**Robotic lawn mower: product brief**

**Who it is for**
- Owners of lawns of 400 to 800 m² who want the grass kept short without laying a boundary wire.
- Middle-priced product; cost matters. 40,000 a year.

**What it must do**
- Mow 800 m² in a 12-hour day, including recharging.
- Cut at least 140 mm wide. The owner sets the height from 25 to 45 mm by hand, without tools.
- Drive at about 0.4 m/s, climb 25 % slopes and run 1.5 hours on a charge.
- See obstacles ahead, and feel a touch from any side.
- Make no more than 60 dB(A).

**Safety**
- Meet IEC 60335-2-107.
- The blades stop within 2 s when the mower is picked up or the stop control is pressed.

**Size and mass**
- At most 610 mm long, 390 mm wide, 270 mm high and 8.5 kg.
- One adult carries it by a handle.

**Rough handling**
- 200 N upward anywhere on the handle.
- 150 N on the stop control.
- 2 N m on any control that turns.

**Environment**
- Outdoors all season in sun, rain and wet clippings. Electrics to IP45.

**It must fit our charging station**
- The mower backs in along a guide wire.
- Two sprung contacts, 168 mm apart and 70 mm above the ground, reach in under its tail and press forward.
- It may stand 10 mm off to either side.
- The supply is 21 V, 1.3 A.

**Service**
- The owner changes blades with a hand tool. A workshop can replace the battery.

**Open**
- Layout, materials, processes and suppliers.

---

**What the brief comes down to**

At 0.4 m/s and a 160 mm cut, the mower covers 0.16 × 0.4 × 3600 = 230 m²/h. With a third lost to overlap and turning, 800 m² takes about 5.2 hours. I plan on 7.5 kg, or 74 N. A 25 % slope then pulls back with 74 × 0.24 = 18 N, and I allow 9 N for rolling drag in grass. The other hard cases are the 200 N pull on the handle, water jets, and a blade that must stop in 2 s.

**Big wheels lead, one caster trails**

Driven rear wheels behind small front casters would grip better uphill. But a 76 mm caster would then meet every edge first. I put two driven 200 mm wheels near the nose and one 76 mm caster under the tail. Three wheels always touch the ground.

The wheel size also sets the room inside. The motors lie on the axle, 100 mm up, and their 16 mm radius clears the sump's inner floor at 65.5 mm. A 150 mm wheel would put them 6.5 mm below that floor.

The disc sits 150 mm behind the axle and the caster's swivel 306 mm behind. The swinging caster wheel passes the blade guard by about 5 mm, so a wider cut would lengthen the mower.

**Torque at the wheels**

Each wheel needs (18 + 9) × 0.1 / 2 = 1.35 N m. The bought gearmotor gives 2 N m rated and 4.5 N m peak, through a 169:1 planetary gear. At 38 rpm the mower runs at 0.4 m/s. The gearbox's own output bearings, good for 1,000 N, carry the wheel. A static wheel load is about 25 N, so no outer bearing is needed, only a lip seal in the motor mount.

**Blades that give way**

A rigid bar would put the disc's whole energy, roughly 10 J, into a stone or the shaft. Instead, three 35 × 18 × 0.6 mm blades of hardened 420 stainless steel swing on pivots at 56 mm radius. Each weighs about 2.5 g and folds back. The tips reach 56 + 24 = 80 mm, which gives the 160 mm cut.

At 2,800 rpm a blade pulls on its screw with about 0.0025 × 0.063 × 293² = 14 N, which is little for an M4 shoulder screw in a brass insert. The disc is PA6-GF30 on an aluminium hub. A 30 W brushless motor drives it directly, so there is no gear to whine.

The guard's rim hangs 5 mm below the blades. A mouth in front lets the grass stand up between 15 bars, which reach down as far as the rim.

**Under one turn of a dial for 20 mm**

A motor for the height would add a drive and a sensor for something the owner sets a few times a year. A dial straight on an 8 mm lead screw would need 2.5 turns, so its scale could not be read at a glance. I gear it 60:20. Now 300° of dial gives 20 mm, and the 80 mm between the gears' centres brings the dial forward of the keys.

The screw does not lock itself. A 20 N load on the cutter turns the dial back with 20 × 0.008 × 3 / 6.28 = 0.08 N m. The sprung ball holds about 0.16 N m (4.5 N, in a 4 mm hole at 40 mm radius) before friction. It clicks every 2 mm.

Ribs on the dial gear end the travel before the cutter reaches its own ends. At 2 N m they press with 50 N on the lid's detent tube, which bends at about 4 MPa.

**A dry chassis under a loose body**

A touch strip on the nose would miss the sides and the tail. So the whole outer body, with bumper and tail skirt, floats on four rubber posts. It moves 8 mm fore and aft, 3 mm sideways and 4 mm up. Three magnets on it, one on each side ahead of the axle and one at the tail, move over Hall sensors inside the chassis.

The tub and lid close on a 4 mm sponge cord in a 2.8 mm groove, squeezed by 30 % under twelve screws. The cutter moves through the floor behind a rubber bellows. O-rings seal the dial and the screw holes of the handle.

The handle is screwed to the lid, not to the floating body. A 200 N pull at a rear corner puts about 130 N on the nearest of its six screws. Over some 80 mm² of thread that is 1.6 MPa.

**Lift and stop**

The caster's 8 mm stainless rod slides in its bushes. When the mower is picked up, the rod drops 10 mm and takes a magnet away from a sealed switch. The orange stop button moves another magnet. Both act in hardware, without waiting for software. With about 2.3 × 10⁻⁴ kg m² in the disc and 0.1 N m of braking, it stops in 2.3 × 10⁻⁴ × 293 / 0.1 = 0.7 s.

**Materials and moulds**

At 40,000 a year, injection moulds pay for the large shells, and bosses, ribs and seats come with the shot. Thermoformed shells would need these added.

- The tub and lid are PP-GF30 with 3.5 mm walls, for stiffness along the seal.
- The outer skins are ASA, which stands up to sunlight. The bumper is PP, which bends in a knock.
- The motor cup is acetal, because it slides in the tub.
- Most inside corners are rounded, and the walls are drafted.
- The bellows, body posts and key mat are compression moulded; flat gaskets are die-cut. The battery strap, contacts, blades and motor plate are stamped. The hub is turned and broached.

**Power and leads**

The bought 18 V, 5.2 Ah pack holds 94 Wh, which is 2.7 hours at 35 W. It recharges in 5.2 / 1.3 = 4 hours at full current, and takes somewhat longer because the current falls toward the end. Motors, camera, vision computer, antenna, lead screw and seals are also bought.

Leads run along both sides of the tub. The blade motor's lead has slack for the 20 mm of travel. The lid's leads have loops, so they can be plugged with the lid held 200 mm up.

**Building and opening it**

The caster's bushes and the cutting unit go into the tub first, then the gearmotors, contacts, caster rod, boards and battery. The lid is built separately. To time the gears, the dial stands at its low stop and a nest holds the cutter down while the lid closes. The pinion's pointed teeth find the mesh. Camera, disc, body, bumper, skirt and wheels follow.

Blades come off from below with a 3 mm hex key. For the battery, a workshop works back through the wheels, skirt, bumper, body and camera to the twelve lid screws, two of which lie under the camera. That is slow, and it is the price of a chassis with no battery door to leak.

**Check against the brief**

- **Size:** met, 553 × 362 × 242 mm.
- **Mass:** met on an estimate of 7.5 kg, to be weighed. One adult can lift that by the handle's tail; how it carries, nose down, is to be tried.
- **Cut:** met, 160 mm wide and 25 to 45 mm high. It ends about 101 mm inside the mower's side, so grass along walls needs trimming.
- **800 m² in 12 hours:** met by calculation at a draw of 35 W, with two runs and one 4-hour charge in about 9.2 hours. The slower end of the charge has to fit in the other 2.8 hours, which is to be measured. The runs use 5.2 of the 5.3 hours that two full packs give, and at 60 W the day would grow to about 14.5 hours, so draw and overlap are to be tested.
- **Speed and run time:** met, 0.4 m/s. The pack lasts 1.5 hours even at 60 W.
- **25 % slope:** torque met, grip missed so far. Uphill, weight moves off the front wheels to about 41 N, so they need a friction of nearly 0.45 before drag. Wet grass may not give that. The tyres therefore need deeper lugs that bite into the turf; their depth has to be found on a wet slope, and they may mark the lawn.
- **Seeing and feeling obstacles:** the camera is to be tested, and so is keeping to the lawn without a boundary wire, by camera and satellite receiver. The body feels a touch from every side. A push on the tail's flank swings the tail by 3 mm, but moves the two front magnets by only about 1 mm and changes their fields by some 2 %, no more than a small jolt does. The magnet at the tail moves about 2.6 mm, and its field falls by some 12 %; how well that stands out on rough ground is to be tested. The drive wheels stand 176 mm out from the middle and the faces of the arches at most 170 mm, so a wall that only grazed a wheel wouldn't be felt. A lip round each arch therefore reaches 180 mm at the axle's height, 4 mm beyond the wheel, 3 mm of it for the sway. At its foot it reaches 181 mm, which makes the mower 362 mm wide. An edge lower than that foot, about 43 mm behind the wheel and 66 mm before it, can still graze a wheel unfelt. That stays open: the lip's ends must reach lower before release. Braking at 5 m/s², which needs dry grass, takes 16 mm from 0.4 m/s, and the body has 8 mm. The controller therefore slows the mower to about 0.28 m/s for what it sees, and further in the wet; an unseen obstacle gets a firmer knock.
- **Blade stop:** 0.7 s by calculation, to be tested. If only the nose is raised, the caster stays up, and the controller stops the blades by its inertial sensor instead. Tilt alone can't tell that from a 25 % slope, so the body's Hall sensors also brake the disc in hardware when the body is lifted. The nose of the body rises 4 mm before it takes the chassis along. Even at one corner that raises the nearer magnet by about 2.9 mm, and the brake trips at about 2 mm, when the field has fallen by a third. Without the left front sensor, a lift by that corner would raise neither of the other magnets by more than 0.6 mm. A bump of about 5 mm brakes the disc too. A lift by a front wheel doesn't move the body and is left to the inertial sensor. All these lifts are to be tested. Fingers fit under the handle only at its tail, so a pull there raises the caster's end first and the rod drops; that too is to be tested.
- **IEC 60335-2-107, IP45 and 60 dB(A):** to be tested. The guard's mouth needs the closest look. Left open, it would let a hand or foot reach the blades, so its 15 bars leave gaps of under 8 mm, too narrow for a 12 mm test finger. A hand can still come from below the rim, as all round the guard, so the standard's probes have to be tried there. The bars may also bend tall grass.
- **Handle and dial loads:** the handle's threads and the detent tube hold, at 1.6 and 4 MPa in plastics that bear some 40 MPa or more. The handle itself isn't shown to hold: its tail stands out about 50 mm behind the last screws, and its bending there has to be worked out. The lid as a whole, and the flats on the dial's stem that carry the full 2 N m, are to be tested.
- **Stop load:** a push of 150 N in the middle presses the button's foot at under 1 MPa. A push on its rim, and the panel under it, are to be tested.
- **Station:** met at the contacts, whose faces are 168 mm apart, 30 mm wide and span 60 to 93 mm above the ground. With the mower 10 mm off, the middle of each sprung contact still lands 5 mm inside the face. Two coils read the guide wire; backing in by them is to be tested. The skirt's hem over the station's arms is at about 76 to 78 mm, only 6 to 8 mm above the contact height, so the arms' clearance is to be tested.
- **Service:** met, with the slow battery change noted above.
- **Sun, rain and clippings:** the ASA skins suit the sun, but the PP bumper and the PC panel and camera window need UV-stabilised grades, still to be specified. Whether wet clippings clog the loose body is to be tested.
- **Cost:** not costed; parts, moulds and assembly have to be priced before release.

The deeper lugs and the lower ends of the arches' lips aren't yet in the model that follows. They must be in before release.

design.py (build123d, millimetres) builds the pieces and their assembly, and ends with product, the parts list, where each made piece names the folder of its shop programs. Its other words: bodies: what moves as one, the first standing still; joins: how the copies of a body hold; joints: a tree, each at 0 in the pose drawn; holds_by: the pair that keeps a setting, or hand, or load; lifted: off the floor for this move; stops: copies that meet at the end of a range; couples: gears, screws, belts and cables; followers: pushed along until they touch; rolls: how it runs on the floor; springs: their two ends; cables: drawn only; order: each copy with the way it comes from, and how far; show: about six seconds of the product at work; along: threaded on before the wire is fixed; slings: cloth or cord fast to two bodies; bends: pressed aside as the other moves; yearly: how many are made in a year; spec: the ratings, loads, sizes and flows of such a product; drives: what moves each axis; unit: two parts of one bought reducer or screw. Part 1 of 3:

FILE: design.py
"""Robotic lawn mower: two driven front wheels, a trailing caster, a three-blade disc, and a body that floats on a sealed chassis.
The origin lies on the lawn under the middle of the drive axle; +x points to the tail. The charging station and its roof are separate products."""
import functools
import math

from build123d import *


# ---------------------------------------------------------------- axes
WHEEL_R, WHEEL_Y = 100, 138  # tyre radius; inner face of each wheel
LOOP_ANGLE, LOOPS = 101, 5
GEAR_RATIO = 169
DISC_X, CUT_HEIGHT, CUT_TRAVEL = 150, 35, 10  # 25 to 45 mm
BLADE_PIVOT_R, BLADES = 56, 3
CASTER_X, CASTER_TRAIL, CASTER_R, CASTER_DROP = 306, 22, 38, 10  # the caster drops when the mower is picked up
DIAL_X, KEYS_X, STOP_X = 22, 115, 188
STOP_TRAVEL = 4
MODULE, DIAL_TEETH, PINION_TEETH, LEAD = 2, 60, 20, 8
SCREW_X = DIAL_X + MODULE * (DIAL_TEETH + PINION_TEETH) / 2
DIAL_TURN = CUT_TRAVEL * 360 / LEAD * PINION_TEETH / DIAL_TEETH
CUT_SPARE = (0.2, 1)  # room under and over the cutter's travel, so that the dial's own stops take the hand's force; below, half a pinion tooth
BODY_FLOAT, BODY_SWAY, BODY_LIFT = 8, 3, 4  # the body's stroke on its posts: fore and aft, to each side, upward

# ---------------------------------------------------------------- skin: crease lines from nose to tail, (x, half width, z)
SKIN_WALL, SKIN_FILLET = 3, 1.5  # the fillet lies inside the creases
BODY_BELT = [(-185, 0, 153), (-175, 54, 152), (-151, 103, 150), (-114, 148, 150), (-61, 165, 150), (0, 166, 140), (66, 166, 121), (130, 165, 112), (190, 161, 117), (250, 151, 126), (303, 128, 134), (340, 91, 138), (360, 46, 140), (366, 0, 140)]
BODY_RIDGE = [(-180, 0, 165), (-169, 52, 165), (-145, 98, 164), (-109, 139, 166), (-59, 160, 186), (0, 164, 206), (62, 163, 183), (124, 159, 150), (185, 150, 161), (243, 133, 169), (289, 109, 173), (319, 76, 176), (336, 39, 177), (341, 0, 177)]
BODY_TOP = [(-174, 0, 177), (-162, 51, 177), (-137, 91, 177), (-103, 128, 185), (-56, 151, 208), (0, 157, 222), (55, 157, 210), (106, 152, 185), (172, 141, 180), (232, 126, 179), (277, 103, 180), (309, 72, 181), (328, 37, 182), (333, 0, 182)]
BODY_DECK = [(-70, 0, 200), (-66, 20, 200), (-56, 38, 200), (-40, 54, 200), (-18, 66, 200), (15, 72, 200), (60, 73, 200), (110, 73, 198), (160, 73, 195), (205, 68, 194), (235, 54, 194), (254, 36, 194), (263, 18, 194), (266, 0, 194)]
FLANK_CROWN = [0, 0, 0, 0, 0.3, 0.3, 0.5, 1, 2, 2.5, 2.5, 2.5, 2.5, 2.5]
TAIL_RIPPLE = [0.2, 0.2, 0.2, 0.2, 0.2, 0.2, 0.2, 0.2, 0.2, 0.4, 1, 1.3, 1.3, 1.3]
BODY_HEM = [(-400, 66), (-90, 66), (108, 42), (128, 52), (143, 80), (168, 95), (250, 108), (300, 115), (600, 127)]  # lower edge, (x, z)
BUMPER_GAP = [(0, 136), (45, 135), (80, 130), (104, 118), (123, 94), (146.5, 40)]  # (y, z)
ARCH_R, FLARE_R, FLARE_Y, FLARE_ROOT = 104.5, 111, 169, (122, 143, 113, 124)  # root: y, and its reach to the front, the top and the rear
ARCH_LIP_Y = 180  # 4 mm beyond the wheels, 3 of it for the body's sway
COVER_EDGE = [(-176, 0, 182), (-164, 52, 182), (-139, 93, 182), (-105, 130, 190), (-57, 153, 213), (0, 160, 227), (56, 160, 215), (107, 155, 190), (173, 144, 185), (233, 129, 184), (279, 106, 185), (311, 74, 187), (330, 38, 188), (335, 0, 188)]
COVER_RIDGE = [(-156, 0, 220), (-146, 42, 219), (-121, 78, 217), (-87, 106, 220), (-45, 121, 231), (5, 127, 238), (58, 128, 229), (111, 127, 213), (172, 121, 205), (228, 109, 199), (271, 92, 195), (301, 66, 192), (319, 34, 192), (324, 0, 192)]
COVER_INNER = [(-70, 0, 226), (-66, 20, 226), (-56, 38, 225), (-40, 54, 224), (-18, 66, 223), (15, 72, 222), (60, 73, 221), (110, 73, 218), (160, 73, 213), (205, 68, 208), (235, 54, 204), (254, 36, 202), (263, 18, 201), (266, 0, 201)]
COVER_LIP = 3.2
BROW = [(0, 208), (44, 207), (79, 170)]  # the notch over the camera, (y, z)
BROW_X, WINDOW_X, WINDOW_R = -162, -166, 92
HORN_END = [(235, 52), (304, 100)]  # (x, y)
DOT_CENTRE_X, DOT_RADII, DOT_PITCH, DOT_SPREAD = -5, range(86, 138, 4), 5, (54, 24)  # staggered arcs; degrees, for the first arc and the last
HANDLE_OUT = [(-77, 0, 225), (-69, 32, 224), (-46, 59, 223), (-8, 74, 222), (45, 79, 221), (105, 81, 220), (165, 80, 218), (215, 71, 217), (250, 53, 216), (270, 28, 215), (276, 0, 215)]
HANDLE_TOP = [(-46, 0, 231), (-40, 25, 231), (-23, 48, 230), (7, 63, 229), (50, 67, 228), (105, 68, 227), (160, 67, 227), (207, 61, 227), (238, 45, 227), (255, 24, 227), (261, 0, 227)]
HANDLE_IN = [(-35, 0, 225), (-30, 23, 225), (-14, 44, 225), (13, 56, 225), (53, 58, 224), (105, 58, 224), (158, 58, 223), (201, 53, 223), (229, 38, 223), (244, 20, 223), (249, 0, 223)]
HANDLE_HEM, HANDLE_GAP = [(-140, 216.5), (340, 210.5)], 0.8  # left round the handle at the ends of the body's stroke
SKIRT_WAIST = [(55, 0, 50), (60, 80, 50), (88, 138, 48), (140, 158, 46), (192, 169, 46), (235, 170, 55), (274, 165, 63), (307, 148, 72), (336, 111, 80), (355, 59, 86), (361, 0, 88)]
SKIRT_NECK = [(72, 0, 88), (76, 76, 88), (99, 130, 86), (145, 149, 84), (191, 151, 91), (230, 146, 98), (263, 138, 103), (293, 123, 107), (322, 94, 110), (343, 50, 112), (349, 0, 112)]
SKIRT_TOP = [(80, 0, 118), (84, 73, 118), (105, 125, 118), (147, 144, 118), (191, 146, 118), (229, 141, 118), (261, 133, 118), (290, 119, 118), (318, 91, 118), (339, 48, 118), (345, 0, 118)]
SKIRT_HEM = [(116, 130), (120, 47), (212, 28), (268, 35), (276, 58), (312, 66), (345, 78), (400, 84)]  # (x, z)
SKIRT_LEDGE, LEDGE_W = [(142, 10), (151, 57), (170, 74), (203, 83), (250, 89), (294, 95), (400, 104)], 1.2  # a step that follows the body's hem, (x, z)
BUMPER_PLAN = [(-182, 0), (-178, 34), (-167, 66), (-150, 97), (-131, 123), (-112, 144)]  # (x, y)
BUMPER_RIBS = [(58, 11), (66, 6), (74, 3), (82, 0), (89, -0.5), (96, 5), (102, 7), (108, 2), (114, 2), (120, 8), (126, 9), (132, 5), (138, 2), (146, 1)]  # (z, set back by)
BUMPER_FADE = [1, 0.95, 0.7, 0.3, 0, 0]
BUMPER_HEEL, BUMPER_BUTT = (-113, 129, 71), (-130.95 - BODY_FLOAT, 30, 90)  # ends of the ribs that push the body and of the tubes that then meet the tub

# ---------------------------------------------------------------- chassis
WALL, PART_WALL, DRAFT = 3.5, 3, 1.5  # walls of the chassis and of the smaller mouldings
TUB_PLAN, TUB_CORNER = [(-132, 60), (-80, 112), (238, 112), (280, 72)], 20
RIM_Z, FLOOR_Z, SUMP_Z, SUMP_END = 140, 100, 62, 50
GROOVE_W, GROOVE_DEPTH, RIM_LIP, CORD_D = 5.2, 2.8, 2, 4
DECK_Z, CONSOLE_Z, CONSOLE_R, CONSOLE_END = 154, 184, 79, 177
BOSS_D, PILOT_D, CLEAR_D = 9.4, 3.4, 4.6  # for 4.2 mm thread-forming screws
SMALL_BOSS_D, SMALL_PILOT_D = 6.8, 2.3  # for 2.9 mm thread-forming screws
PC_PILOT_D, PC_SMALL_PILOT_D = 3.65, 2.5  # for the same screws in polycarbonate, which cracks round a tighter pilot
MOUNT_Y, MOUNT_BORE, MOUNT_PCD, GEARBOX_PCD = 124, 48, 68, 36
DRUM_D, CUP_PLAY = 63.5, 0.9  # the drum's drafted bore, at the level of the cup's foot; the cup's play in it, which lessens as the cup sinks and warms
CUP_D, CUP_Z, CUP_TOP, DRUM_TOP, MOTOR_PCD, HUB_PCD, CLAMP_PCD, NUT_PCD = DRUM_D - CUP_PLAY, 65.7, 146, 143 - CUT_TRAVEL - CUT_SPARE[0], 34, 23, 128, 16
CLAMP_SEAT_Z, BUMPER_EAR_Z, SKIRT_SEAT_Z = FLOOR_Z - 10, RIM_Z - BODY_LIFT, 145
GEAR_Z, GEAR_FACE, DETENT_R, DETENTS, DETENT_D, DETENT_TUBE, STEM_TOP = 168, 8, 40, 12, 4, 10.8, 228
PANEL_R, PANEL_Z, PANEL_WALL, KEY_Y, KEYPAD_Z = 55, 220, 2.3, 33, 207.5
STOP_FLOOR, STOP_FOOT, STOP_BUSH, STOP_MAGNET = 201, 191.7, 18, (STOP_X, 14.5)
POST_SEAT_Z, HANDLE_SEAT_Z, CAMERA_Z, CAMERA_BACK = 178, 208, 180, -120
CASTER_TOWER_Z, BUSH, BUSH_FLANGE = 105, (8, 10, 10), (15, 1)  # bush: bore, outside, length
HOOD_Z, LIFT_SENSOR_HOLES = 160, (-14, 7)
BOARD_T, MAIN_BOARD, MAIN_BOARD_AT, MAIN_BOARD_HOLES = 1.6, (92, 132), (-67, 0, 74), (82, 122)
KEYPAD_BOARD, KEYPAD_HOLES, SENSOR_BOARD, SENSOR_HOLES = (56, 92), (42, 54), (46, 18), 38
MAIN_PLUGS = {"battery": (24, 59), "charge": (-15, 59), "left": (41, -34), "blade": (41, 0), "right": (41, 34), "vision": (26, -60), "keypad": (8, -60), "lift sensor": (-23, -60),
              "right sensor": (-41, 36), "left sensor": (-41, 10), "rear sensor": (-10, -60), "stop sensor": (-29, 60), "left coil": (-41, -29), "right coil": (-41, -17)}
BOARD_CORNER, KEYPAD_PLUG, SENSOR_PLUG = 2, (-7, -37), (0, -5)
VISION_AT, VISION_HOLES, VISION_SOCKETS = (95, -80, 112), (54, 34), {"main board": (-26, -6), "camera": (-26, 6), "antenna": (26, 5)}
BATTERY, BATTERY_X, STRAP_X, STRAP_Y, STRAP_Z = (67, 148, 40), 233.5, 214, 87, 116.5
CABLE_HOLE, GROMMET_AT, GROMMET_HOLE, VENT_AT, ANTENNA_AT, SOCKET_AT = (108, -40), (246, -85), 9, (262, 42), (-9, 0), (-72, 0)
CONTACT_T, CONTACT_R, CONTACT_FOOT, CONTACT_REACH, CONTACT_DROP, CONTACT_HOLE = 1, 3, 8, 14, 40, 4  # the hole takes a clinch stud
CONTACT_W, CONTACT_PAD, CONTACT_NECK = 16, 30, 7  # widths of foot and face; the face begins so far under the tub
COIL = (9, 12)
GLAND, SEAL_POCKET, SMALL_GLAND, SMALL_POCKET = 1.2, 7.9, 0.8, 5.9  # depth and width of the seats for O-rings of 1.5 and 1 mm cord
MOTOR_SEAL_R, TUBE_SEAL_Z, POST_SPIGOT = 22.75, 216.3, 2.1
DIAL_TUBE, DIAL_GLAND, PANEL_GLAND = 18.4, (14.5, 3.7), 21.7  # the lid's tube; bore and depth of the O-ring's seat in it; bore of the panel's collar round it
SEAL_LEAD, SEAL_LEAD_ANGLE, SEAL_LEAD_R = 1.5, 18, 0.3  # lead-in for radial O-rings, ISO 3601-2: length, angle, radius of its edges
WALL_FILLET, ROOT_FILLET = WALL / 2, 0.8  # inside corners between the chassis' walls, and at the roots of ribs and bosses
SHUT_OFF = 3  # least lean of the faces on which a mould's halves shut


def both(points):
    """Each point and its twin on the other side."""
    return [(p[0], side * p[1], *p[2:]) for p in points for side in (-1, 1)]


def circle(d, count, start=0, centre=(0, 0)):
    return [(centre[0] + d / 2 * math.cos(a), centre[1] + d / 2 * math.sin(a)) for a in (math.radians(start + 360 * k / count) for k in range(count))]


def corners(size, centre=(0, 0)):
    return [(centre[0] + i * size[0] / 2, centre[1] + j * size[1] / 2) for i in (-1, 1) for j in (-1, 1)]


RIM_SCREWS = both([(-143, 36), (-62, 123), (58, 123), (132, 123), (212, 123), (291, 46)])
SKIRT_SCREWS = both([(172, 133), (310, 70)])
POSTS = both([(-82, 76), (222, 90)])
BODY_GATES = both([(0, 153.5, 222.3)])
COVER_SCREWS = both([(-52, 106, 212), (62, 110, 213), (186, 104, 192)])
BUMPER_SCREWS = both([(-127, 104)])
HANDLE_SCREWS = both([(12, 67, 225.2), (100, 69.5, 223.8), (210, 60.3, 223.4)])  # z: the floor of the hole
PANEL_SCREWS = both([(0, 38), (152, 41)])
CAMERA_SCREWS = both([(-111, 36)])
STRAP_SCREWS = both([(STRAP_X, STRAP_Y)])
CONTACTS = both([(238, 84)])
COILS = both([(176, 97)])
LIFT_SCREWS = both([(CASTER_X + LIFT_SENSOR_HOLES[0], LIFT_SENSOR_HOLES[1])])
CABLE_GUIDES = [(70, 82), (160, 82), (160, -82)]
CLAMP_SCREWS = circle(CLAMP_PCD, 8, 22.5, (DISC_X, 0))
MAIN_SCREWS = corners(MAIN_BOARD_HOLES, MAIN_BOARD_AT) + [MAIN_BOARD_AT[:2]]
ANTENNA_SCREWS = both([(ANTENNA_AT[0], 20)])
BODY_MAGNETS = [(-46, 94), (178, -94), (-46, -94)]  # a lift by either front corner raises one of the front two; the one at the tail feels a push on the tail's flanks
SENSORS = [(*at, DECK_Z - WALL - 2) for at in BODY_MAGNETS] + [(*STOP_MAGNET, CONSOLE_Z - WALL - 2)]
SENSOR_SCREWS = [(x + side * SENSOR_HOLES / 2, y, z) for x, y, z in SENSORS for side in (-1, 1)]
SIDE, FRONT = Plane.XZ.offset(-250), Plane.YZ.offset(-250)
ON_FLOOR = (Align.CENTER, Align.CENTER, Align.MIN)


# ================================================================ helpers for sketches and moulded features
def slope(degrees):
    return math.tan(math.radians(degrees))


def outline(points, plane=Plane.XY):
    """A closed sketch through (u, v) or (u, v, corner radius)."""
    with BuildSketch(plane) as sketch:
        with BuildLine():
            Polyline([p[:2] for p in points], close=True)
        make_face()
        for u, v, radius in (p for p in points if len(p) == 3):
            fillet(sketch.vertices().sort_by_distance((u, v, 0))[0], radius)
    face = sketch.sketch.face()
    return face if face.normal_at().dot(plane.z_dir) > 0 else -face


def section(points):
    """Half of a round piece, (radius, z), to be revolved about Z."""
    return outline(points, Plane.XZ)


def mirrored(half):
    """A whole outline (u, v) from its half on the +u side, which starts on the centre line."""
    return [(-p[0], *p[1:]) for p in half[:0:-1]] + half


def slot(x0, x1, r, z):
    with BuildSketch(Plane.XY.offset(z)) as sketch:
        SlotCenterPoint(((x0 + x1) / 2, 0), (x1, 0), 2 * r)
    return sketch.sketch.face()


def post(at, root, tip, d, draft=0.6):
    """A boss or core pin along Z, d across at its tip."""
    way = math.copysign(1, tip - root)
    plane = Plane((at[0], at[1], root), z_dir=(0, 0, way))
    height = abs(tip - root)
    return Solid.make_cone(d / 2 + height * slope(draft), d / 2, height, plane) if draft else Solid.make_cylinder(d / 2, height, plane)


def pilot(at, mouth, floor, d=PILOT_D, draft=None):
    """A cored hole for a thread-forming screw or a pressed part, with its lead-in."""
    way, r, depth = math.copysign(1, floor - mouth), d / 2, abs(floor - mouth)
    points = [(0, mouth), (r + 0.5, mouth), (r, mouth + way * 0.5), (r - depth * slope(draft or (0.55 if depth > 16 else 0.25)), floor), (0, floor)]
    return Solid.revolve(Face(Wire.make_polygon([(at[0] + u, at[1], z) for u, z in points])), 360, Axis((at[0], at[1], 0), (0, 0, 1)))


def lead_in(at, mouth, way, d, side):
    """What is taken off a bore (side 1) or a shaft (side -1) of diameter d, so that an O-ring slides in unhurt; way: from the mouth along Z."""
    r, back = d / 2, side * SEAL_LEAD * slope(SEAL_LEAD_ANGLE)
    ramp = [(r - side * 0.5, mouth + way * (SEAL_LEAD + 0.5 / slope(SEAL_LEAD_ANGLE))), (r + back, mouth, SEAL_LEAD_R), (r + back + side * 0.4, mouth), (r + back + side * 0.4, mouth - way), (r - side * 0.5, mouth - way)]
    return Pos(at[0], at[1]) * Solid.revolve(section(ramp), 360, Axis.Z)


def rib(a, b, root, tip, thick=1.6, draft=0.6):
    """A drafted wall from a to b, so thick at its tip."""
    a, b = Vector(a[0], a[1]), Vector(b[0], b[1])
    u, v = (b - a).normalized(), (b - a).normalized().cross(Vector(0, 0, 1))
    ends = [[p + u * (i * grow) + v * (j * (thick / 2 + grow)) + Vector(0, 0, z) for p, i, j in ((a, -1, -1), (b, 1, -1), (b, 1, 1), (a, -1, 1))] for z, grow in ((root, abs(tip - root) * slope(draft)), (tip, 0))]
    sides = [[ends[0][k - 1], ends[0][k], ends[1][k], ends[1][k - 1]] for k in range(4)]
    return closed([Face(Wire.make_polygon(points)) for points in ends + sides])


def sharp_edges(shape, way):
    """The edges at which a solid's faces turn by more than 30 degrees: outside corners (way 1) or inside ones (-1)."""
    sides = {}
    for face in shape.faces():
        for edge in face.edges():
            sides.setdefault(edge, []).append(face.normal_at(edge @ 0.5))
    return ShapeList(edge for edge, n in sides.items() if len(n) == 2 and n[0].get_angle(n[1]) > 30 and way * n[0].cross(n[1]).dot(edge % 0.5) > 0)


def inside_corners(shape):
    return sharp_edges(shape, -1)


def on_level(edges, *levels):
    return ShapeList(edge for edge in edges if any(all(abs((edge @ t).Z - z) < 0.01 for t in (0, 0.3, 0.6)) for z in levels))


def round_about(edges, points, reach):
    """The edges that lie, in plan, within reach of one of the points."""
    return ShapeList(edge for edge in edges if any(all(math.dist(tuple(edge @ t)[:2], at[:2]) < reach for t in (0, 0.5, 1)) for at in points))


def rearward(at):
    """A plane with Z toward the tail."""
    return Plane(at, x_dir=(0, 1, 0), z_dir=(1, 0, 0))


def closed(faces):
    solid = Solid(Shell(faces))
    return solid if solid.volume > 0 else Solid(solid.wrapped.Reversed())


def swept(face, length, draft=0.0):
    """A sketch drawn out along its normal, or against it; it narrows by the draft, or widens if that is negative."""
    way = face.normal_at() * length
    if not draft:
        return Solid.extrude(face, way)
    if draft < 0:
        face, way = Face(face.outer_wire().offset_2d(-abs(length) * slope(draft), Kind.INTERSECTION)).translate(way), -way
    plane = Plane(face.center(), z_dir=way)
    foot = (Face.make_rect(2000, 2000) - (Face.make_rect(3000, 3000) - plane.to_local_coords(face))).face()  # the same outline, facing along the draw
    return plane * Solid.extrude_taper(foot, (0, 0, abs(length)), abs(draft))


# ================================================================ helpers for the sculpted skin
def along(line):
    ends = [Vector(line[1].X, -line[1].Y, line[1].Z), *line, Vector(line[-2].X, -line[-2].Y, line[-2].Z)]
    return [(b - a).normalized() for a, b in zip(ends, ends[2:])]


def normals(a, b, at):
    return [(q - p).cross(t).normalized() for p, q, t in zip(a, b, along(at))]


def band(a, b, *crowns):
    """The lines of the surface between two creases; each crown lifts one line between them."""
    a, b = [Vector(p) for p in a], [Vector(p) for p in b]
    out = normals(a, b, [(p + q) / 2 for p, q in zip(a, b)])
    crowns = [c if isinstance(c, list) else [c] * len(a) for c in crowns]
    return [a, *([p + (q - p) * (k / (len(crowns) + 1)) + n * c for p, q, n, c in zip(a, b, out, crown)] for k, crown in enumerate(crowns, 1)), b]


def grown(line, by, up=0):
    line = [Vector(p) for p in line]
    return [p + Vector(-t.Y, t.X).normalized() * by + Vector(0, 0, up) for p, t in zip(line, along(line))]


def level(line, z):
    return [Vector(Vector(p).X, Vector(p).Y, z) for p in line]


def dropped(line, z, draft=DRAFT):
    """The foot of a drafted wall that hangs from the line down to z."""
    return [p + (q - p) * ((Vector(top).Z - z) * slope(draft)) for top, p, q in zip(line, level(line, z), level(grown(line, 1), z))]


def inset(bands, wall):
    """The same bands, one wall further in, mitred at the creases."""
    lines = [bands[0][0]] + [line for b in bands for line in b[1:]]
    inner = [grown(lines[0], -wall, -5)]
    for before, line, after in zip(lines, lines[1:], lines[2:]):
        inner.append([p - (m + n) * (wall / (1 + m.dot(n))) for p, m, n in zip(line, normals(before, line, line), normals(line, after, line))])
    inner.append(grown(lines[-1], -wall, -wall))
    starts = [sum(len(b) - 1 for b in bands[:k]) for k in range(len(bands))]
    return [inner[k:k + len(b)] for k, b in zip(starts, bands)]


def eased(bands, creases, radius):
    """The same bands with a fillet at each of the creases; crease 1 lies between the first band and the second."""
    bands = [list(b) for b in bands]
    for k in sorted(creases, reverse=True):
        rows = []
        for before, p, after, t in zip(bands[k - 1][-2], bands[k][0], bands[k][1], along(bands[k][0])):
            u, v = (way / way.cross(t).length for way in (before - p, after - p))
            half = math.radians(max(180 - u.cross(t).get_angle(v.cross(t)), 30) / 2)
            run = radius * math.tan(half)
            rows.append((p + u * run, p + (u + v) * (run / (2 + 2 * math.cos(half))), p + v * run))
        fillet_band = [list(line) for line in zip(*rows)]
        bands[k - 1][-1], bands[k][0] = fillet_band[0], fillet_band[-1]
        bands.insert(k, fillet_band)
    return bands


def curve(line, side):
    points = [Vector(p.X, side * p.Y, p.Z) for p in line]
    return Edge.make_spline(points, [Vector(0, points[1].Y, 0), Vector(0, -points[-2].Y, 0)], parameters=list(range(len(points))), scale=False)


def skin(bands):
    """The solid inside bands that run from a level foot line to a level top line."""
    faces = [Shell.make_loft([Wire([curve(line, side)]) for line in b]).face() for b in bands for side in (1, -1)]
    return closed(faces + [Face(Wire([curve(line, 1), curve(line, -1)])) for line in (bands[0][0], bands[-1][-1])])


def under(hem, radius=0):
    """All that lies under a hem line (x, z), across the whole width."""
    points = [(hem[0][0], 0), hem[0], *((*p, radius) if radius else p for p in hem[1:-1]), hem[-1], (hem[-1][0], 0)]
    return swept(outline(points, Plane.XZ.offset(-400)), 800)


def arch(side, y, front, top, rear, foot, draft=1):
    """A horseshoe about the drive axle, leaning in by the draft; its legs spread, so that the mould can shut on them"""
    at = lambda x, z: (x, side * (y - (z - WHEEL_R) * slope(draft)), z)
    knee = WHEEL_R + ARCH_R * slope(SHUT_OFF)
    spread = (knee - foot) * slope(SHUT_OFF)
    bow = Edge.make_three_point_arc(at(-front, knee), at(0, WHEEL_R + top), at(rear, knee))
    return Wire([bow, *Wire.make_polygon([at(rear, knee), at(rear + spread, foot), at(-front - spread, foot), at(-front, knee)], close=False).edges()])


@functools.cache
def handle_opening():
    """Longer at the nose by the body's stroke; at the tail the handle stands clear over the body."""
    line = [p - Vector(BODY_FLOAT - BODY_SWAY, 0) * (p.X < KEYS_X) for p in level(grown(HANDLE_OUT, BODY_SWAY + HANDLE_GAP), 250)]
    return skin([band(dropped(line, 160, 0.7), line)])


# ================================================================ body, cover, handle, skirt, bumper
BODY_FOOT, COVER_FOOT, SKIRT_FOOT, HANDLE_FOOT = 30, 165, 20, 196  # levels under each hem, where its drafted wall starts


def body_bands():
    steps = band(BODY_TOP, BODY_DECK, 0, 0, 0)
    return [band(dropped(BODY_BELT, BODY_FOOT, 1), BODY_BELT), band(BODY_BELT, BODY_RIDGE, FLANK_CROWN), band(BODY_RIDGE, BODY_TOP, -0.2),
            *(band(a, b, TAIL_RIPPLE) for a, b in zip(steps, steps[1:])), band(BODY_DECK, level(grown(BODY_DECK, -20), 200))]


def flare(side, wall, foot):
    """The cone round a wheel arch, or with a wall its room, which is filleted behind the rim; it ends under the deck."""
    rim, root = (FLARE_Y - wall, *[FLARE_R - wall / 2] * 3), [size - wall for size in FLARE_ROOT]
    if wall:
        run = [(b - a) * SKIN_FILLET / (rim[0] - root[0]) for a, b in zip(rim, root)]
        face = [rim[0], *(r - SKIN_FILLET for r in rim[1:])]
        cone = [a + b for a, b in zip(rim, run)]
        bend = [(a + b) * 0.2 + p * 0.6 for a, p, b in zip(face, rim, cone)]
        wires = [arch(side, *sizes, foot) for sizes in (face, bend, cone, root)]
        whole = closed([Face(wires[0]), *Shell.make_loft(wires[:3]).faces(), *Shell.make_loft(wires[2:], ruled=True).faces(), Face(wires[-1])])
    else:
        whole = Solid.make_loft([arch(side, *sizes, foot) for sizes in (rim, root)], ruled=True)
    return whole.split(Plane((0, side * FLARE_ROOT[0], 150), z_dir=(0, side, -slope(20))), Keep.TOP)


@functools.cache
def body_outside():
    with BuildPart() as part:
        add(skin(body_bands()))
        add([flare(side, 0, BODY_FOOT - 3) for side in (-1, 1)])
        add(Solid.make_box(800, 500, 20, Plane((-300, -250, BODY_FOOT - 18))), mode=Mode.SUBTRACT)
        fillet(inside_corners(part.part).filter_by(lambda edge: abs((edge @ 0.5).Y) > FLARE_Y - 20), SKIN_FILLET)
        add([post(at, 170, at[2], 15, 2) for at in COVER_SCREWS] + [post(at, 219, at[2], 4.6, 5) for at in BODY_GATES])
        add([post(at, 215, POST_SEAT_Z + SKIN_WALL, 22, 2) for at in POSTS], mode=Mode.SUBTRACT)
        fillet(round_about(inside_corners(part.part), POSTS + COVER_SCREWS[:4], 12), SKIN_FILLET)
    return part.part


def heel_rib(x, y, z):
    """An angle rib behind a heel of the bumper."""
    ends = []
    for at, grow in ((z - 4, 0), (185, (189 - z) * slope(0.5))):
        angle = [(0.3 - grow, -2 - grow), (1.9 + grow, -2 - grow), (1.9 + grow, 12.3 + grow, 3.6 + grow), (-30 - grow, 12.3 + grow), (-30 - grow, 10.7 - grow), (0.3 - grow, 10.7 - grow, 2 - grow)]
        ends.append(outline([(x + p[0], y + math.copysign(1, y) * p[1], *p[2:]) for p in angle], Plane.XY.offset(at)).outer_wire())
    return Solid.make_loft(ends, ruled=True)


@functools.cache
def body_room():
    with BuildPart() as part:
        add(skin(eased(inset(body_bands(), SKIN_WALL), [3], SKIN_FILLET)))
        add([flare(side, SKIN_WALL, BODY_FOOT - 8) for side in (-1, 1)])
        add([post(at, 168, at[2] - SKIN_WALL, 10.2, 2) for at in COVER_SCREWS])
        # cups for the rubber posts, bosses for the bumper, the skirt and the sensor magnets
        add([post(at, 214, POST_SEAT_Z, 22 + 2 * SKIN_WALL, 2) for at in POSTS], mode=Mode.SUBTRACT)
        add([post(at, 190, BUMPER_EAR_Z, BOSS_D - 1) for at in BUMPER_SCREWS] + [post(at, 215, DECK_Z + 3, 11.6) for at in BODY_MAGNETS], mode=Mode.SUBTRACT)
        add([post(at, 195, SKIRT_SEAT_Z, BOSS_D - 1) for at in SKIRT_SCREWS], mode=Mode.SUBTRACT)
        fillet(round_about(sharp_edges(part.part, 1), POSTS + COVER_SCREWS + BODY_MAGNETS + SKIRT_SCREWS[:2], 16), ROOT_FILLET)
        fillet(on_level(part.edges(), POST_SEAT_Z).filter_by(GeomType.CIRCLE), 2.5)
        add([rib((x, y), (x, y - math.copysign(13, y)), 185, RIM_Z + WALL + 2, 1.4) for x, y in BUMPER_SCREWS], mode=Mode.SUBTRACT)  # these stop on the prongs of the lid when the nose is pressed down
        for at in both([BUMPER_HEEL]):
            angle = heel_rib(*at)
            add(angle, mode=Mode.SUBTRACT)
            fillet([edge for edge in round_about(sharp_edges(part.part, 1), [at], 40) if angle.distance_to(edge) < 0.01], ROOT_FILLET)
        add([pilot(at, BUMPER_EAR_Z, 174) for at in BUMPER_SCREWS] + [pilot(at, SKIRT_SEAT_Z, 177) for at in SKIRT_SCREWS])
        add([post(at, DECK_Z + 2, DECK_Z + 7, 8.08, 0.55) for at in BODY_MAGNETS])
        add([post(at, DECK_Z + 5, top, 5.8) for at, top in zip(BODY_MAGNETS, (197, 187, 197))])
        add([post(at, POST_SEAT_Z - 1, POST_SEAT_Z + 4, 16, 0) for at in POSTS] + [post(at, at[2] - 4, at[2] + 1, CLEAR_D, 0) for at in COVER_SCREWS])
    return part.part


def bumper_gap(plane):
    return outline(mirrored([(y, z, 25) if 0 < k < len(BUMPER_GAP) - 1 else (y, z) for k, (y, z) in enumerate(BUMPER_GAP)]), plane)


@functools.cache
def body_edge():
    """What lies under the body's lower edge, and on outward: the hem, the bumper's gap and both wheel arches."""
    return [under(BODY_HEM, 10), swept(bumper_gap(Plane.YZ.offset(-400)), 284),
            *(Solid.extrude(Face(arch(side, 130, ARCH_R - 1, ARCH_R, ARCH_R + 1.5, 10, 0)), (0, side * 220, 0)) for side in (-1, 1))]


@functools.cache
def body_windows():
    """For the handle and the camera."""
    return [handle_opening(),
            swept(outline([(-200, -65), (-99, -65, 10), (-99, 65, 10), (-200, 65)], Plane.XY.offset(160)), 60, 1) & post((WINDOW_X + WINDOW_R, 0), 159, 221, 2 * WINDOW_R + 7, 1)]


def arch_lips():
    """A wall meets these before it meets the wheels; the wheel arches are cut through them."""
    root, sizes = FLARE_Y - SKIN_WALL / 2, [ARCH_R + reach + SKIN_WALL for reach in (-1, 0, 1.5)]
    return [Solid.extrude(Face(arch(side, root, *sizes, BODY_FOOT)), (0, side * (ARCH_LIP_Y - root), 0)) for side in (-1, 1)]


def make_body():
    with BuildPart() as part:
        add(body_outside())
        add(body_room(), mode=Mode.SUBTRACT)
        add(arch_lips())
        for opening in body_edge() + body_windows():
            add(opening, mode=Mode.SUBTRACT)
    return part.part


def cover_bands():
    return [band(dropped(COVER_EDGE, COVER_FOOT, 3), COVER_EDGE), band(COVER_EDGE, COVER_RIDGE, [1] * 10 + [0.6, 0.3, 0.2, 0.2]),
            band(COVER_RIDGE, COVER_INNER, [2, 2, 2, 1] + [0.3] * 10), band(COVER_INNER, level(grown(COVER_INNER, -20), 214))]


@functools.cache
def cover_outside():
    land = Plane((BROW_X, 0, BROW[0][1]), z_dir=(1, 0, -slope(SHUT_OFF + 0.5)))
    return skin(cover_bands()).split(land, Keep.TOP)


@functools.cache
def cover_room():
    lip_out, lip_in = grown(COVER_EDGE, 8, -COVER_LIP), grown(COVER_EDGE, -2.1, -COVER_LIP - 0.6)
    inner = inset(cover_bands(), SKIN_WALL)
    with BuildPart() as part:
        add(skin([band(dropped(lip_out, COVER_FOOT - 5), lip_out), band(lip_out, lip_in), band(lip_in, inner[1][0]), *inner[1:]]))
        add([post(at, 245, at[2], BOSS_D - 1) for at in COVER_SCREWS], mode=Mode.SUBTRACT)
        add([pilot(at, at[2], at[2] + 11.2) for at in COVER_SCREWS])
    return part.part


def dots():
    """The field of holes in the nose: (x, y, d), largest in its middle."""
    for row, r in enumerate(DOT_RADII):
        spread = DOT_SPREAD[0] - (DOT_SPREAD[0] - DOT_SPREAD[1]) * (row / (len(DOT_RADII) - 1)) ** 2
        for k in range(-11, 11):
            angle = (k + row % 2 / 2) * DOT_PITCH
            if abs(angle) <= spread:
                size = 2 + 1.8 * math.cos(math.radians(90 * angle / spread)) * math.sin(math.pi * (row + 1.5) / (len(DOT_RADII) + 1))
                yield DOT_CENTRE_X - r * math.cos(math.radians(angle)), r * math.sin(math.radians(angle)), round(size, 1)


@functools.cache
def cover_openings():
    (x0, y0), (x1, y1) = HORN_END
    return [handle_opening(), swept(outline(mirrored([BROW[0], (*BROW[1], 14), BROW[2], (BROW[2][0] + 2, 150)]), FRONT), 122),
            swept(outline([(x0, -y0), (x1, -y1), (400, -y1), (400, y1), (x1, y1), (x0, y0)], Plane.XY.offset(150)), 80, 1),
            Compound([post((x, y), 208, 232, d, 0) for x, y, d in dots()])]


def make_top_cover():
    with BuildPart() as part:
        add(cover_outside())
        add(cover_room(), mode=Mode.SUBTRACT)
        for opening in cover_openings():
            add(opening, mode=Mode.SUBTRACT)
    return part.part


def handle_bands():
    return [band(dropped(HANDLE_OUT, HANDLE_FOOT, 1), HANDLE_OUT), band(HANDLE_OUT, HANDLE_TOP, 1), band(HANDLE_TOP, HANDLE_IN, 0.7), band(HANDLE_IN, dropped(HANDLE_IN, HANDLE_FOOT + 4, -1))]


@functools.cache
def handle_outside():
    return skin(handle_bands())


@functools.cache
def handle_room():
    inner = inset(handle_bands(), 2.8)
    inner[-1][-1] = dropped(inner[-1][0], HANDLE_FOOT + 2, -1)
    with BuildPart() as part:
        add(skin(eased(inner, (1, 2, 3), SKIN_FILLET)))
        add(under(HANDLE_HEM))
        add([post(at, 232, HANDLE_SEAT_Z, BOSS_D) for at in HANDLE_SCREWS], mode=Mode.SUBTRACT)
        add([pilot(at, HANDLE_SEAT_Z, at[2]) for at in HANDLE_SCREWS])
    return part.part


def make_handle():
    with BuildPart() as part:
        add(handle_outside())
        add(handle_room(), mode=Mode.SUBTRACT)
    return part.part


def skirt_bands():
    return [band(dropped(SKIRT_WAIST, SKIRT_FOOT, 3), SKIRT_WAIST), band(SKIRT_WAIST, SKIRT_NECK, [0.5] * 4 + [1.5, 2, 2, 2, 1.5, 1, 1], -0.3), band(SKIRT_NECK, SKIRT_TOP)]


def skirt_apron(wall):
    """What lies under the ledge stands proud of the neck."""
    bands = inset(skirt_bands(), wall - LEDGE_W)
    bands[0][0] = dropped(bands[0][-1], SKIRT_FOOT - 1 - 2 * wall, 3)
    return skin(bands) & under([(x + wall, z - wall) for x, z in SKIRT_LEDGE], 25)


def skirt_towers(wall):
    """These hang the skirt from the floating body."""
    return [post(at, SKIRT_TOP[0][2] - 1 - 2 * wall, SKIRT_SEAT_Z - (SKIN_WALL if wall else 0), 15 - 2 * wall, 1) for at in SKIRT_SCREWS]


@functools.cache
def skirt_outside():
    whole = skin(skirt_bands()).fuse(skirt_apron(0), *skirt_towers(0))
    return whole.fillet(SKIN_FILLET, on_level(inside_corners(whole), SKIRT_TOP[0][2]))


@functools.cache
def skirt_room():
    shell = skin(inset(skirt_bands(), SKIN_WALL))
    room = shell.fillet(SKIN_FILLET, on_level(shell.edges(), SKIRT_TOP[0][2] - SKIN_WALL)).fuse(skirt_apron(SKIN_WALL), *skirt_towers(2.5))
    return room.fillet(ROOT_FILLET, on_level(room.edges(), SKIRT_SEAT_Z - SKIN_WALL))


@functools.cache
def skirt_openings():
    """The hem, and the opening round the tub, whose edge ends the body's stroke sideways and forward."""
    top, side, rear = SKIRT_TOP[0][2], 111.45 + BODY_SWAY, 279.45 + BODY_FLOAT
    half = [(20, side), (rear - 38, side, 20), (rear, 78, 20), (rear, 40, 4), (CASTER_X + 20, 36, 10)]
    hem = [(0, 0), (0, SKIRT_HEM[0][1]), SKIRT_HEM[0], *((*p, 7) for p in SKIRT_HEM[1:-1]), SKIRT_HEM[-1], (SKIRT_HEM[-1][0], 0)]
    return [swept(outline(hem, SIDE), 500), swept(outline(half + [(p[0], -p[1], *p[2:]) for p in half[::-1]], Plane.XY.offset(top - 5)), 8),
            *(post(at, SKIRT_SEAT_Z - 4, SKIRT_SEAT_Z + 1, CLEAR_D + 0.6, 0) for at in SKIRT_SCREWS)]


def make_tail_skirt():
    with BuildPart() as part:
        add(skirt_outside())
        add(skirt_room(), mode=Mode.SUBTRACT)
        add(skirt_openings(), mode=Mode.SUBTRACT)
    return part.part


BUMPER_BACK, BUMPER_END, BUMPER_WALL = -100, 138, 3.2  # the plane behind the bumper's ends, and its half width there


def bumper_face(wall):
    """Level slices of the ribbed nose, lofted; the ribs fade toward the corners."""
    slices = []
    for z, back in BUMPER_RIBS:
        half = [(x + wall * (1 + (y / 190) ** 2) + back * fade, y, z) for (x, y), fade in zip(BUMPER_PLAN, BUMPER_FADE)]
        line = [(x, -y, z) for x, y, z in half[:0:-1]] + half
        rear = [line[-1], (BUMPER_BACK + 10 + wall, line[-1][1], z), (BUMPER_BACK + 10 + wall, line[0][1], z), line[0]]
        slices.append(Wire([Edge.make_spline(line, parameters=list(range(len(line)))), *Wire.make_polygon(rear, close=False).edges()]))
    return Solid.make_loft(slices)


def bumper_pad(wall):
    """What shows of the bumper stands one wall forward, flush with the body."""
    edge = bumper_gap(Plane.YZ.offset(BUMPER_BACK - 12)).outer_wire().offset_2d(-0.7 - wall)
    return bumper_face(wall - BUMPER_WALL) & swept(Face(edge), math.copysign(80, -Face(edge).normal_at().X), 0.8)


@functools.cache
def bumper_outside():
    edge = [(-BUMPER_END, 60, 4), (BUMPER_END, 60, 4), (BUMPER_END, 69.5), (126, 123, 10), (105, 143.5, 10), (-105, 143.5, 10), (-126, 123, 10), (-BUMPER_END, 69.5)]
    with BuildPart() as part:
        add([bumper_face(0), bumper_pad(0)])
        add(swept(outline(edge, Plane.YZ.offset(BUMPER_BACK)), -90, 3), mode=Mode.INTERSECT)
    return part.part


@functools.cache
def bumper_room():
    with BuildPart() as part:
        add([bumper_face(BUMPER_WALL), bumper_pad(BUMPER_WALL)])
        for x, y in BUMPER_SCREWS:  # slotted ears, which reach in under the prongs of the lid
            ear, side = rearward((x + 7, y, BUMPER_EAR_Z - 1.6)), math.copysign(1, y)
            add(ear * rib((-13 * side, 0), (5.5 * side, 0), -40, 0, 3.07, 0.55), mode=Mode.SUBTRACT)
            add(ear * rib((0, -4), (0, 4), 1, -9.3, CLEAR_D, 1))
        add([rearward(at) * rib((-4, 0), (4, 0), -30, 0, 2.4) for at in both([BUMPER_HEEL])], mode=Mode.SUBTRACT)
        add([rearward(at) * post((0, 0), -60, 0, 16).cut(post((0, 0), 1, -61, 11.6)) for at in both([BUMPER_BUTT])], mode=Mode.SUBTRACT)
    return part.part


def make_bumper():
    with BuildPart() as part:
        add(bumper_outside())
        add(bumper_room(), mode=Mode.SUBTRACT)
    return part.part


# ================================================================ chassis
def tub_plan(z, grow=0.0):
    """The chassis in plan: the outside of the tub's wall at the rim, grown or shrunk."""
    with BuildSketch(Plane.XY.offset(z)) as sketch:
        with BuildLine():
            Polyline(TUB_PLAN + [(x, -y) for x, y in TUB_PLAN[::-1]], close=True)
        make_face()
        fillet(sketch.vertices(), TUB_CORNER)
        if grow:
            offset(amount=grow)
    face = sketch.sketch.face()
    return face if face.normal_at().Z > 0 else -face


def at_wheel(side, y=0.0, turn=0):
    """A place on the drive axle, with Z pointing outward."""
    return Location((0, side * y, WHEEL_R), (-90 * side, 0, 0)) * Rot(0, 0, turn)


@functools.cache
def tub_hull(wall):
    """The tub's outside, or with a wall its room: a deep sump in front, a raised floor over the cutter."""
    step = [(SUMP_END - 2 - wall, 0), (SUMP_END + 2 - wall, FLOOR_Z + wall, 4 + wall), (400, FLOOR_Z + wall), (400, 0)]
    with BuildPart() as part:
        add(swept(tub_plan(RIM_Z, -wall), SUMP_Z + wall - RIM_Z, DRAFT))
        extrude(outline(step, SIDE), amount=500, mode=Mode.SUBTRACT)
        fillet(sharp_edges(part.part, 1).filter_by_position(Axis.Z, 0, RIM_Z - 1), WALL_FILLET + WALL - wall)
    return part.part


def drum_bore(root, grow=0.0):
    """The room that the motor cup slides in, with its key way."""
    d = DRUM_D + 2 * (FLOOR_Z - CUP_Z) * slope(0.5)
    return [post((DISC_X, 0), root, FLOOR_Z, d + 2 * grow, 0.5), rib((DISC_X + 20, 0), (DISC_X + 35.6 + grow, 0), root, FLOOR_Z, 3.6 + 2 * grow, 0.5)]


def make_chassis_tub():
    floor, sump, channel = FLOOR_Z + WALL, SUMP_Z + WALL, RIM_Z - GROOVE_DEPTH - 2.5
    with BuildPart() as part:
        add(tub_hull(0))
        # motor collars; rim with the groove for the sealing cord, and screw lugs outside it, which also end the skirt's lift
        add([at_wheel(side) * post((0, 0), 109.5, MOUNT_Y - 1.52, MOUNT_BORE + 7, 1) for side in (-1, 1)])
        add(swept(tub_plan(RIM_Z, GROOVE_W + RIM_LIP), channel - RIM_Z, DRAFT))
        fillet(inside_corners(part.part), WALL_FILLET)
        add([post(at, RIM_Z, SKIRT_TOP[0][2] + BODY_LIFT, BOSS_D - 0.3) for at in RIM_SCREWS])
        add([rib((x, y), (x, math.copysign(110, y)), channel + 1, RIM_Z - 13) for x, y in RIM_SCREWS if abs(y) > 120])
        # caster tower on a gusseted bracket
        low = CASTER_TOWER_Z
        add(post((CASTER_X, 0), RIM_Z, low, 16.6, 0.5))
        add([rib((278, 16 * side), (CASTER_X - 1, 6.3 * side), RIM_Z, low + 2, 2.4) for side in (-1, 1)])
        # bosses for the motor mounts and for the bellows' clamp
        add([at_wheel(side) * post(at, 109.5, MOUNT_Y, BOSS_D - 0.4, 1) for side in (-1, 1) for at in circle(MOUNT_PCD, 4, 45)])
        add([post(at, FLOOR_Z + 1, CLAMP_SEAT_Z, BOSS_D) for at in CLAMP_SCREWS])
        add(tub_hull(WALL), mode=Mode.SUBTRACT)
        add(swept(tub_plan(RIM_Z, GROOVE_W), -GROOVE_DEPTH, 2).cut(swept(tub_plan(RIM_Z - 4, 0.14), 5, 2)), mode=Mode.SUBTRACT)
        # drum for the cutting unit, seat of the height screw
        add([post((DISC_X, 0), FLOOR_Z + 1, DRUM_TOP, DRUM_D + 5.9), rib((DISC_X + 20, 0), (DISC_X + 37.9, 0), FLOOR_Z + 1, DRUM_TOP, 8.6)])
        add([rib(a, b, FLOOR_Z + 1, floor + 12) for a, b in zip(circle(DRUM_D + 4.5, 4, 45, (DISC_X, 0)), circle(CLAMP_PCD - 12, 4, 45, (DISC_X, 0)))])
        add(post((SCREW_X, 0), FLOOR_Z + 1, floor + 9, 10.4))
        # bosses, pockets for the loop coils, cable guides and ribs
        small = [(at, sump, MAIN_BOARD_AT[2]) for at in MAIN_SCREWS] + [(at, floor, VISION_AT[2]) for at in corners(VISION_HOLES, VISION_AT)]
        add([post(at, z - 1, top, SMALL_BOSS_D) for at, z, top in small])
        add([post(at, FLOOR_Z + 1, STRAP_Z, BOSS_D) for at in STRAP_SCREWS] + [post(at, FLOOR_Z + 1, floor + 8, COIL[0] + 3.6) for at in COILS])
        add([rib((x - 4, y + k), (x + 4, y + k), FLOOR_Z + 1, floor + 12, 1.8) for x, y in CABLE_GUIDES for k in (-6.5, 6.5)])
        add([rib((x, -108), (x, 108), SUMP_Z + 2.5, sump + 6, 1.8) for x in (-12, 14)])
        add([rib((x, 108.5 * side), (x, 96 * side), z - 1, z + 14, 2) for x, z in ((-66, sump), (36, sump), (140, floor), (195, floor)) for side in (-1, 1)])
        fillet(inside_corners(part.part), ROOT_FILLET)
        # battery cradle, and buttresses behind the faces of the charging contacts: what they hold sits close at their roots
        x0, x1, y = BATTERY_X - BATTERY[0] / 2 - 1.4, BATTERY_X + BATTERY[0] / 2 + 1.4, BATTERY[1] / 2 + 1.4
        add([rib(a, b, FLOOR_Z + 1, floor + 9, 1.8) for s in (-1, 1) for a, b in (((x0, 12 * s), (x0, 30 * s)), ((x1, 25 * s), (x1, 55 * s)), ((228, y * s), (252, y * s)))])
        add([rib((x - 9, y + k), (x + CONTACT_REACH - CONTACT_T - 0.4, y + k), FLOOR_Z + 3, FLOOR_Z - CONTACT_DROP + 2, 2.2, 0.55) for x, y in CONTACTS for k in (-9.7, 9.7)])
        # holes
        add(drum_bore(DRUM_TOP + 1), mode=Mode.SUBTRACT)
        add([pilot((SCREW_X, 0), floor + 9, floor, 5.2)] + [pilot(at, floor + 8, floor, COIL[0] - 0.04) for at in COILS], mode=Mode.SUBTRACT)
        add([pilot(at, top, z - 0.6, SMALL_PILOT_D) for at, z, top in small] + [pilot(at, STRAP_Z, floor - 0.3) for at in STRAP_SCREWS], mode=Mode.SUBTRACT)
        add([pilot(at, RIM_Z, RIM_Z - 15.5) for at in RIM_SCREWS], mode=Mode.SUBTRACT)
        add([pilot(at, CLAMP_SEAT_Z, FLOOR_Z + 1) for at in CLAMP_SCREWS] + [post(at, FLOOR_Z - 1, floor + 1, 4.2, 0) for at in CONTACTS], mode=Mode.SUBTRACT)
        add([post(at, FLOOR_Z - 1, FLOOR_Z + GLAND, SEAL_POCKET, 0) for at in CONTACTS], mode=Mode.SUBTRACT)
        r, deep = BUSH[1] / 2 - 0.04, BUSH[2]  # seats for the caster's two flanged bushes
        seats = [(0, low), (r + 0.5, low), (r, low + 0.5), (r, low + deep), (4.5, low + deep), (4.65, RIM_Z - deep), (r, RIM_Z - deep), (r, RIM_Z - 0.5), (r + 0.5, RIM_Z), (0, RIM_Z)]
        add(Pos(CASTER_X, 0) * Solid.revolve(section(seats), 360, Axis.Z), mode=Mode.SUBTRACT)
        for side in (-1, 1):
            add(at_wheel(side) * post((0, 0), MOUNT_Y, 105, MOUNT_BORE - 0.3, 0.6), mode=Mode.SUBTRACT)
            add([at_wheel(side) * pilot(at, MOUNT_Y, MOUNT_Y - 12.5) for at in circle(MOUNT_PCD, 4, 45)], mode=Mode.SUBTRACT)
    return part.part


@functools.cache
def lid_hull(wall):
    """The lid's outside, or with a wall its room: a low deck and the console under the panel."""
    with BuildPart() as part:
        add(swept(tub_plan(RIM_Z, -wall), DECK_Z - wall - RIM_Z, DRAFT))
        fillet(part.faces().sort_by(Axis.Z)[-1].edges(), WALL_FILLET + WALL - wall)
        add(swept(slot(DIAL_X, CONSOLE_END, CONSOLE_R + 1 - wall, RIM_Z + 1), CONSOLE_Z - wall - RIM_Z - 1, 1))
        fillet(part.faces().sort_by(Axis.Z)[-1].edges(), WALL_FILLET + WALL - wall)
        fillet(inside_corners(part.part), WALL_FILLET + wall)
    return part.part


def handle_towers(wall):
    return [post(at, CONSOLE_Z - 2 - wall, HANDLE_SEAT_Z - (WALL if wall else 0), 14.6 - 2 * wall, 1) for at in HANDLE_SCREWS]


def caster_hood(wall):
    """Covers the caster's stem, and carries the lift sensor."""
    return post((CASTER_X, 0), RIM_Z - wall, HOOD_Z - wall, 24.2 - 2 * wall, 1)


def dial_bore():
    return post((DIAL_X, 0), GEAR_Z + GEAR_FACE, PANEL_Z, 11.4, 0.5)

def make_chassis_lid():
    ceiling, gear_top = CONSOLE_Z - WALL, GEAR_Z + GEAR_FACE
    with BuildPart() as part:
        add(lid_hull(0))
        add(swept(tub_plan(RIM_Z, GROOVE_W + RIM_LIP), WALL, DRAFT))
        fillet(inside_corners(part.part), WALL_FILLET)
        add([post(at, RIM_Z, RIM_Z + WALL, 11.4, DRAFT) for at in RIM_SCREWS])
        add(handle_towers(0))
        # prongs that end the lift and the sway of the body's nose
        for x, y in BUMPER_SCREWS:
            side, edge = math.copysign(1, y), abs(y) - BOSS_D / 2 + 0.5 - BODY_SWAY
            prong = [(x - 8, edge - 16, 3), (x + 8, edge - 16), (x + 24, edge), (x - 8, edge, 3)]
            add(swept(outline([(p[0], side * p[1], *p[2:]) for p in prong], Plane.XY.offset(RIM_Z)), WALL, DRAFT))
        add(rib((284, 0), (CASTER_X, 0), RIM_Z, RIM_Z + WALL, 24, DRAFT))
        add([caster_hood(0)] + [post(at, RIM_Z + 1, HOOD_Z, SMALL_BOSS_D) for at in LIFT_SCREWS])
        add([rib(at, (CASTER_X - 9, at[1]), RIM_Z + 1, HOOD_Z - 1, 2) for at in LIFT_SCREWS])
        add(lid_hull(WALL), mode=Mode.SUBTRACT)
        add([*handle_towers(2.4), caster_hood(2.6)], mode=Mode.SUBTRACT)
        fillet(on_level(inside_corners(part.part), HOOD_Z - 2.6), 1.3)
        # bearings of the dial and the height screw, detent tube, ribs that keep the motor cup off the gears
        add([post((DIAL_X, 0), ceiling + 1, PANEL_Z, DIAL_TUBE, 0.5), post((DIAL_X, 0), ceiling + 1, gear_top + 2, 18.6)])
        add([post((SCREW_X, 0), ceiling + 1, CONSOLE_Z + 5, 10.4), post((SCREW_X, 0), ceiling + 1, gear_top + 2.6, 10.4)])
        add([post((DIAL_X + DETENT_R, 0), ceiling + 1, CONSOLE_Z + 12, DETENT_TUBE), post((DIAL_X + DETENT_R, 0), ceiling + 1, GEAR_Z + 4, DETENT_TUBE)])
        add([rib((DISC_X - 8, y), (DISC_X + 8, y), ceiling + 1, CUP_TOP + CUT_TRAVEL + CUT_SPARE[1], 1.8) for y in (-33.5, 33.5)])
        # bosses
        add([post(at, DECK_Z - 1, DECK_Z - 13.5, BOSS_D) for at in POSTS] + [post(at, DECK_Z - 1, CAMERA_Z, BOSS_D) for at in CAMERA_SCREWS])
        add([post(at, at[2] + 3, at[2] + way, SMALL_BOSS_D) for at in SENSOR_SCREWS for way in (0, 10.6)])
        add([post(at, CONSOLE_Z - 1, CONSOLE_Z + 9, SMALL_BOSS_D) for at in ANTENNA_SCREWS])
        # ribs: between the camera's bosses, under the deck
        add([rib((-111, -32), (-111, 32), DECK_Z - 1, CAMERA_Z - 12, 1.8)])
        add([rib((x, 79 * side), (x, 109 * side), DECK_Z - 2, RIM_Z + 4, 2) for x in (-10, 35, 80, 125) for side in (-1, 1)])
        add([rib((x0, y), (x1, y), DECK_Z - 2, RIM_Z + 5, 2) for x0, x1, ys in ((-129, -54, (-22, 22)), (255, 277, (-18, 18))) for y in ys])
        fillet(inside_corners(part.part).filter_by_position(Axis.Z, RIM_Z + WALL + 0.1, PANEL_Z).filter_by_position(Axis.X, -200, TUB_PLAN[-1][0]), ROOT_FILLET)
        # spigots for the body's posts, ribs under the panel's O-ring, rests under the panel's tail, tabs that find the tub's wall
        add([post(at, DECK_Z - 1, DECK_Z + POST_SPIGOT, 6.6) for at in POSTS])
        add([rib(a, b, ceiling + 1, TUBE_SEAL_Z - 1.3) for a, b in zip(circle(17, 4, 45, (DIAL_X, 0)), circle(21, 4, 45, (DIAL_X, 0)))])
        add([rib(a, b, ceiling + 1, PANEL_FOOT - 0.2, 2) for a, b in zip(circle(2 * PANEL_R - 6, 8, 0, (CONSOLE_END, 0)), circle(2 * PANEL_R + 4, 8, 0, (CONSOLE_END, 0))) if a[0] > CONSOLE_END + 1])
        for tip, way in zip(both([(-40, 108.2), (150, 108.2), (-128, 40), (276, 30)]), both([(0, 1), (0, 1), (-1, 0), (1, 0)])):
            tip, way = Vector(tip), Vector(way)
            add([rib(tuple(tip - way * 5), tuple(tip + way * 1.5), DECK_Z - 2, RIM_Z + 0.5, 2), rib(tuple(tip - way * 4.5), tuple(tip - way * 0.2), RIM_Z + 1, RIM_Z - 3, 1.4, 3)])
        # holes
        add([dial_bore(), post((DIAL_X, 0), PANEL_Z, PANEL_Z - DIAL_GLAND[1], DIAL_GLAND[0], 0)], mode=Mode.SUBTRACT)
        add([lead_in((DIAL_X, 0), PANEL_Z, -1, DIAL_TUBE, -1), lead_in((DIAL_X, 0), PANEL_Z, -1, DIAL_GLAND[0], 1)], mode=Mode.SUBTRACT)  # the panel's O-ring goes over the tube, the dial's into it
        add([pilot((SCREW_X, 0), gear_top + 2.6, CONSOLE_Z + 2.6, 5.2), post((DIAL_X + DETENT_R, 0), GEAR_Z + 3, CONSOLE_Z + 9.5, 6.15, 0.5)], mode=Mode.SUBTRACT)
        add([pilot(at, DECK_Z + POST_SPIGOT, DECK_Z - 11.3) for at in POSTS] + [pilot(at, CAMERA_Z, DECK_Z) for at in CAMERA_SCREWS], mode=Mode.SUBTRACT)
        add([pilot(at, at[2], at[2] + 8.8, SMALL_PILOT_D) for at in SENSOR_SCREWS] + [pilot(at, CONSOLE_Z + 9, CONSOLE_Z, SMALL_PILOT_D) for at in ANTENNA_SCREWS], mode=Mode.SUBTRACT)
        add([pilot(at, HOOD_Z, RIM_Z + WALL + 1, SMALL_PILOT_D) for at in LIFT_SCREWS], mode=Mode.SUBTRACT)
        through = [(at, RIM_Z + WALL, CLEAR_D + 0.4) for at in RIM_SCREWS] + [(at, CONSOLE_Z, CLEAR_D + 0.4) for at in PANEL_SCREWS] + [(at, HANDLE_SEAT_Z, CLEAR_D + 0.4) for at in HANDLE_SCREWS]
        through += [(CABLE_HOLE, CONSOLE_Z, 14), (GROMMET_AT, DECK_Z, GROMMET_HOLE), (VENT_AT, DECK_Z, 10), (SOCKET_AT, DECK_Z, 10.2)]
        add([post(at, z - WALL - 0.5, z + 0.5, d, 0) for at, z, d in through], mode=Mode.SUBTRACT)
        add([post(at, HANDLE_SEAT_Z + 1, HANDLE_SEAT_Z - GLAND, SEAL_POCKET, 0) for at in HANDLE_SCREWS], mode=Mode.SUBTRACT)
    return part.part


def make_sealing_cord():
    path = tub_plan(RIM_Z - GROOVE_DEPTH + CORD_D / 2, GROOVE_W / 2).outer_wire()
    with BuildPart() as part:
        with BuildSketch(Plane(path @ 0, z_dir=path % 0)):
            Circle(CORD_D / 2)
        sweep(path=path)
    return part.part


# ================================================================ wheel drive: Z points outward along the axle
GEARBOX_FACE, MOTOR_FACE, MOTOR_END, SEAL_Y, SHAFT_END = 118, 72, 20, 129, WHEEL_Y + 19.5
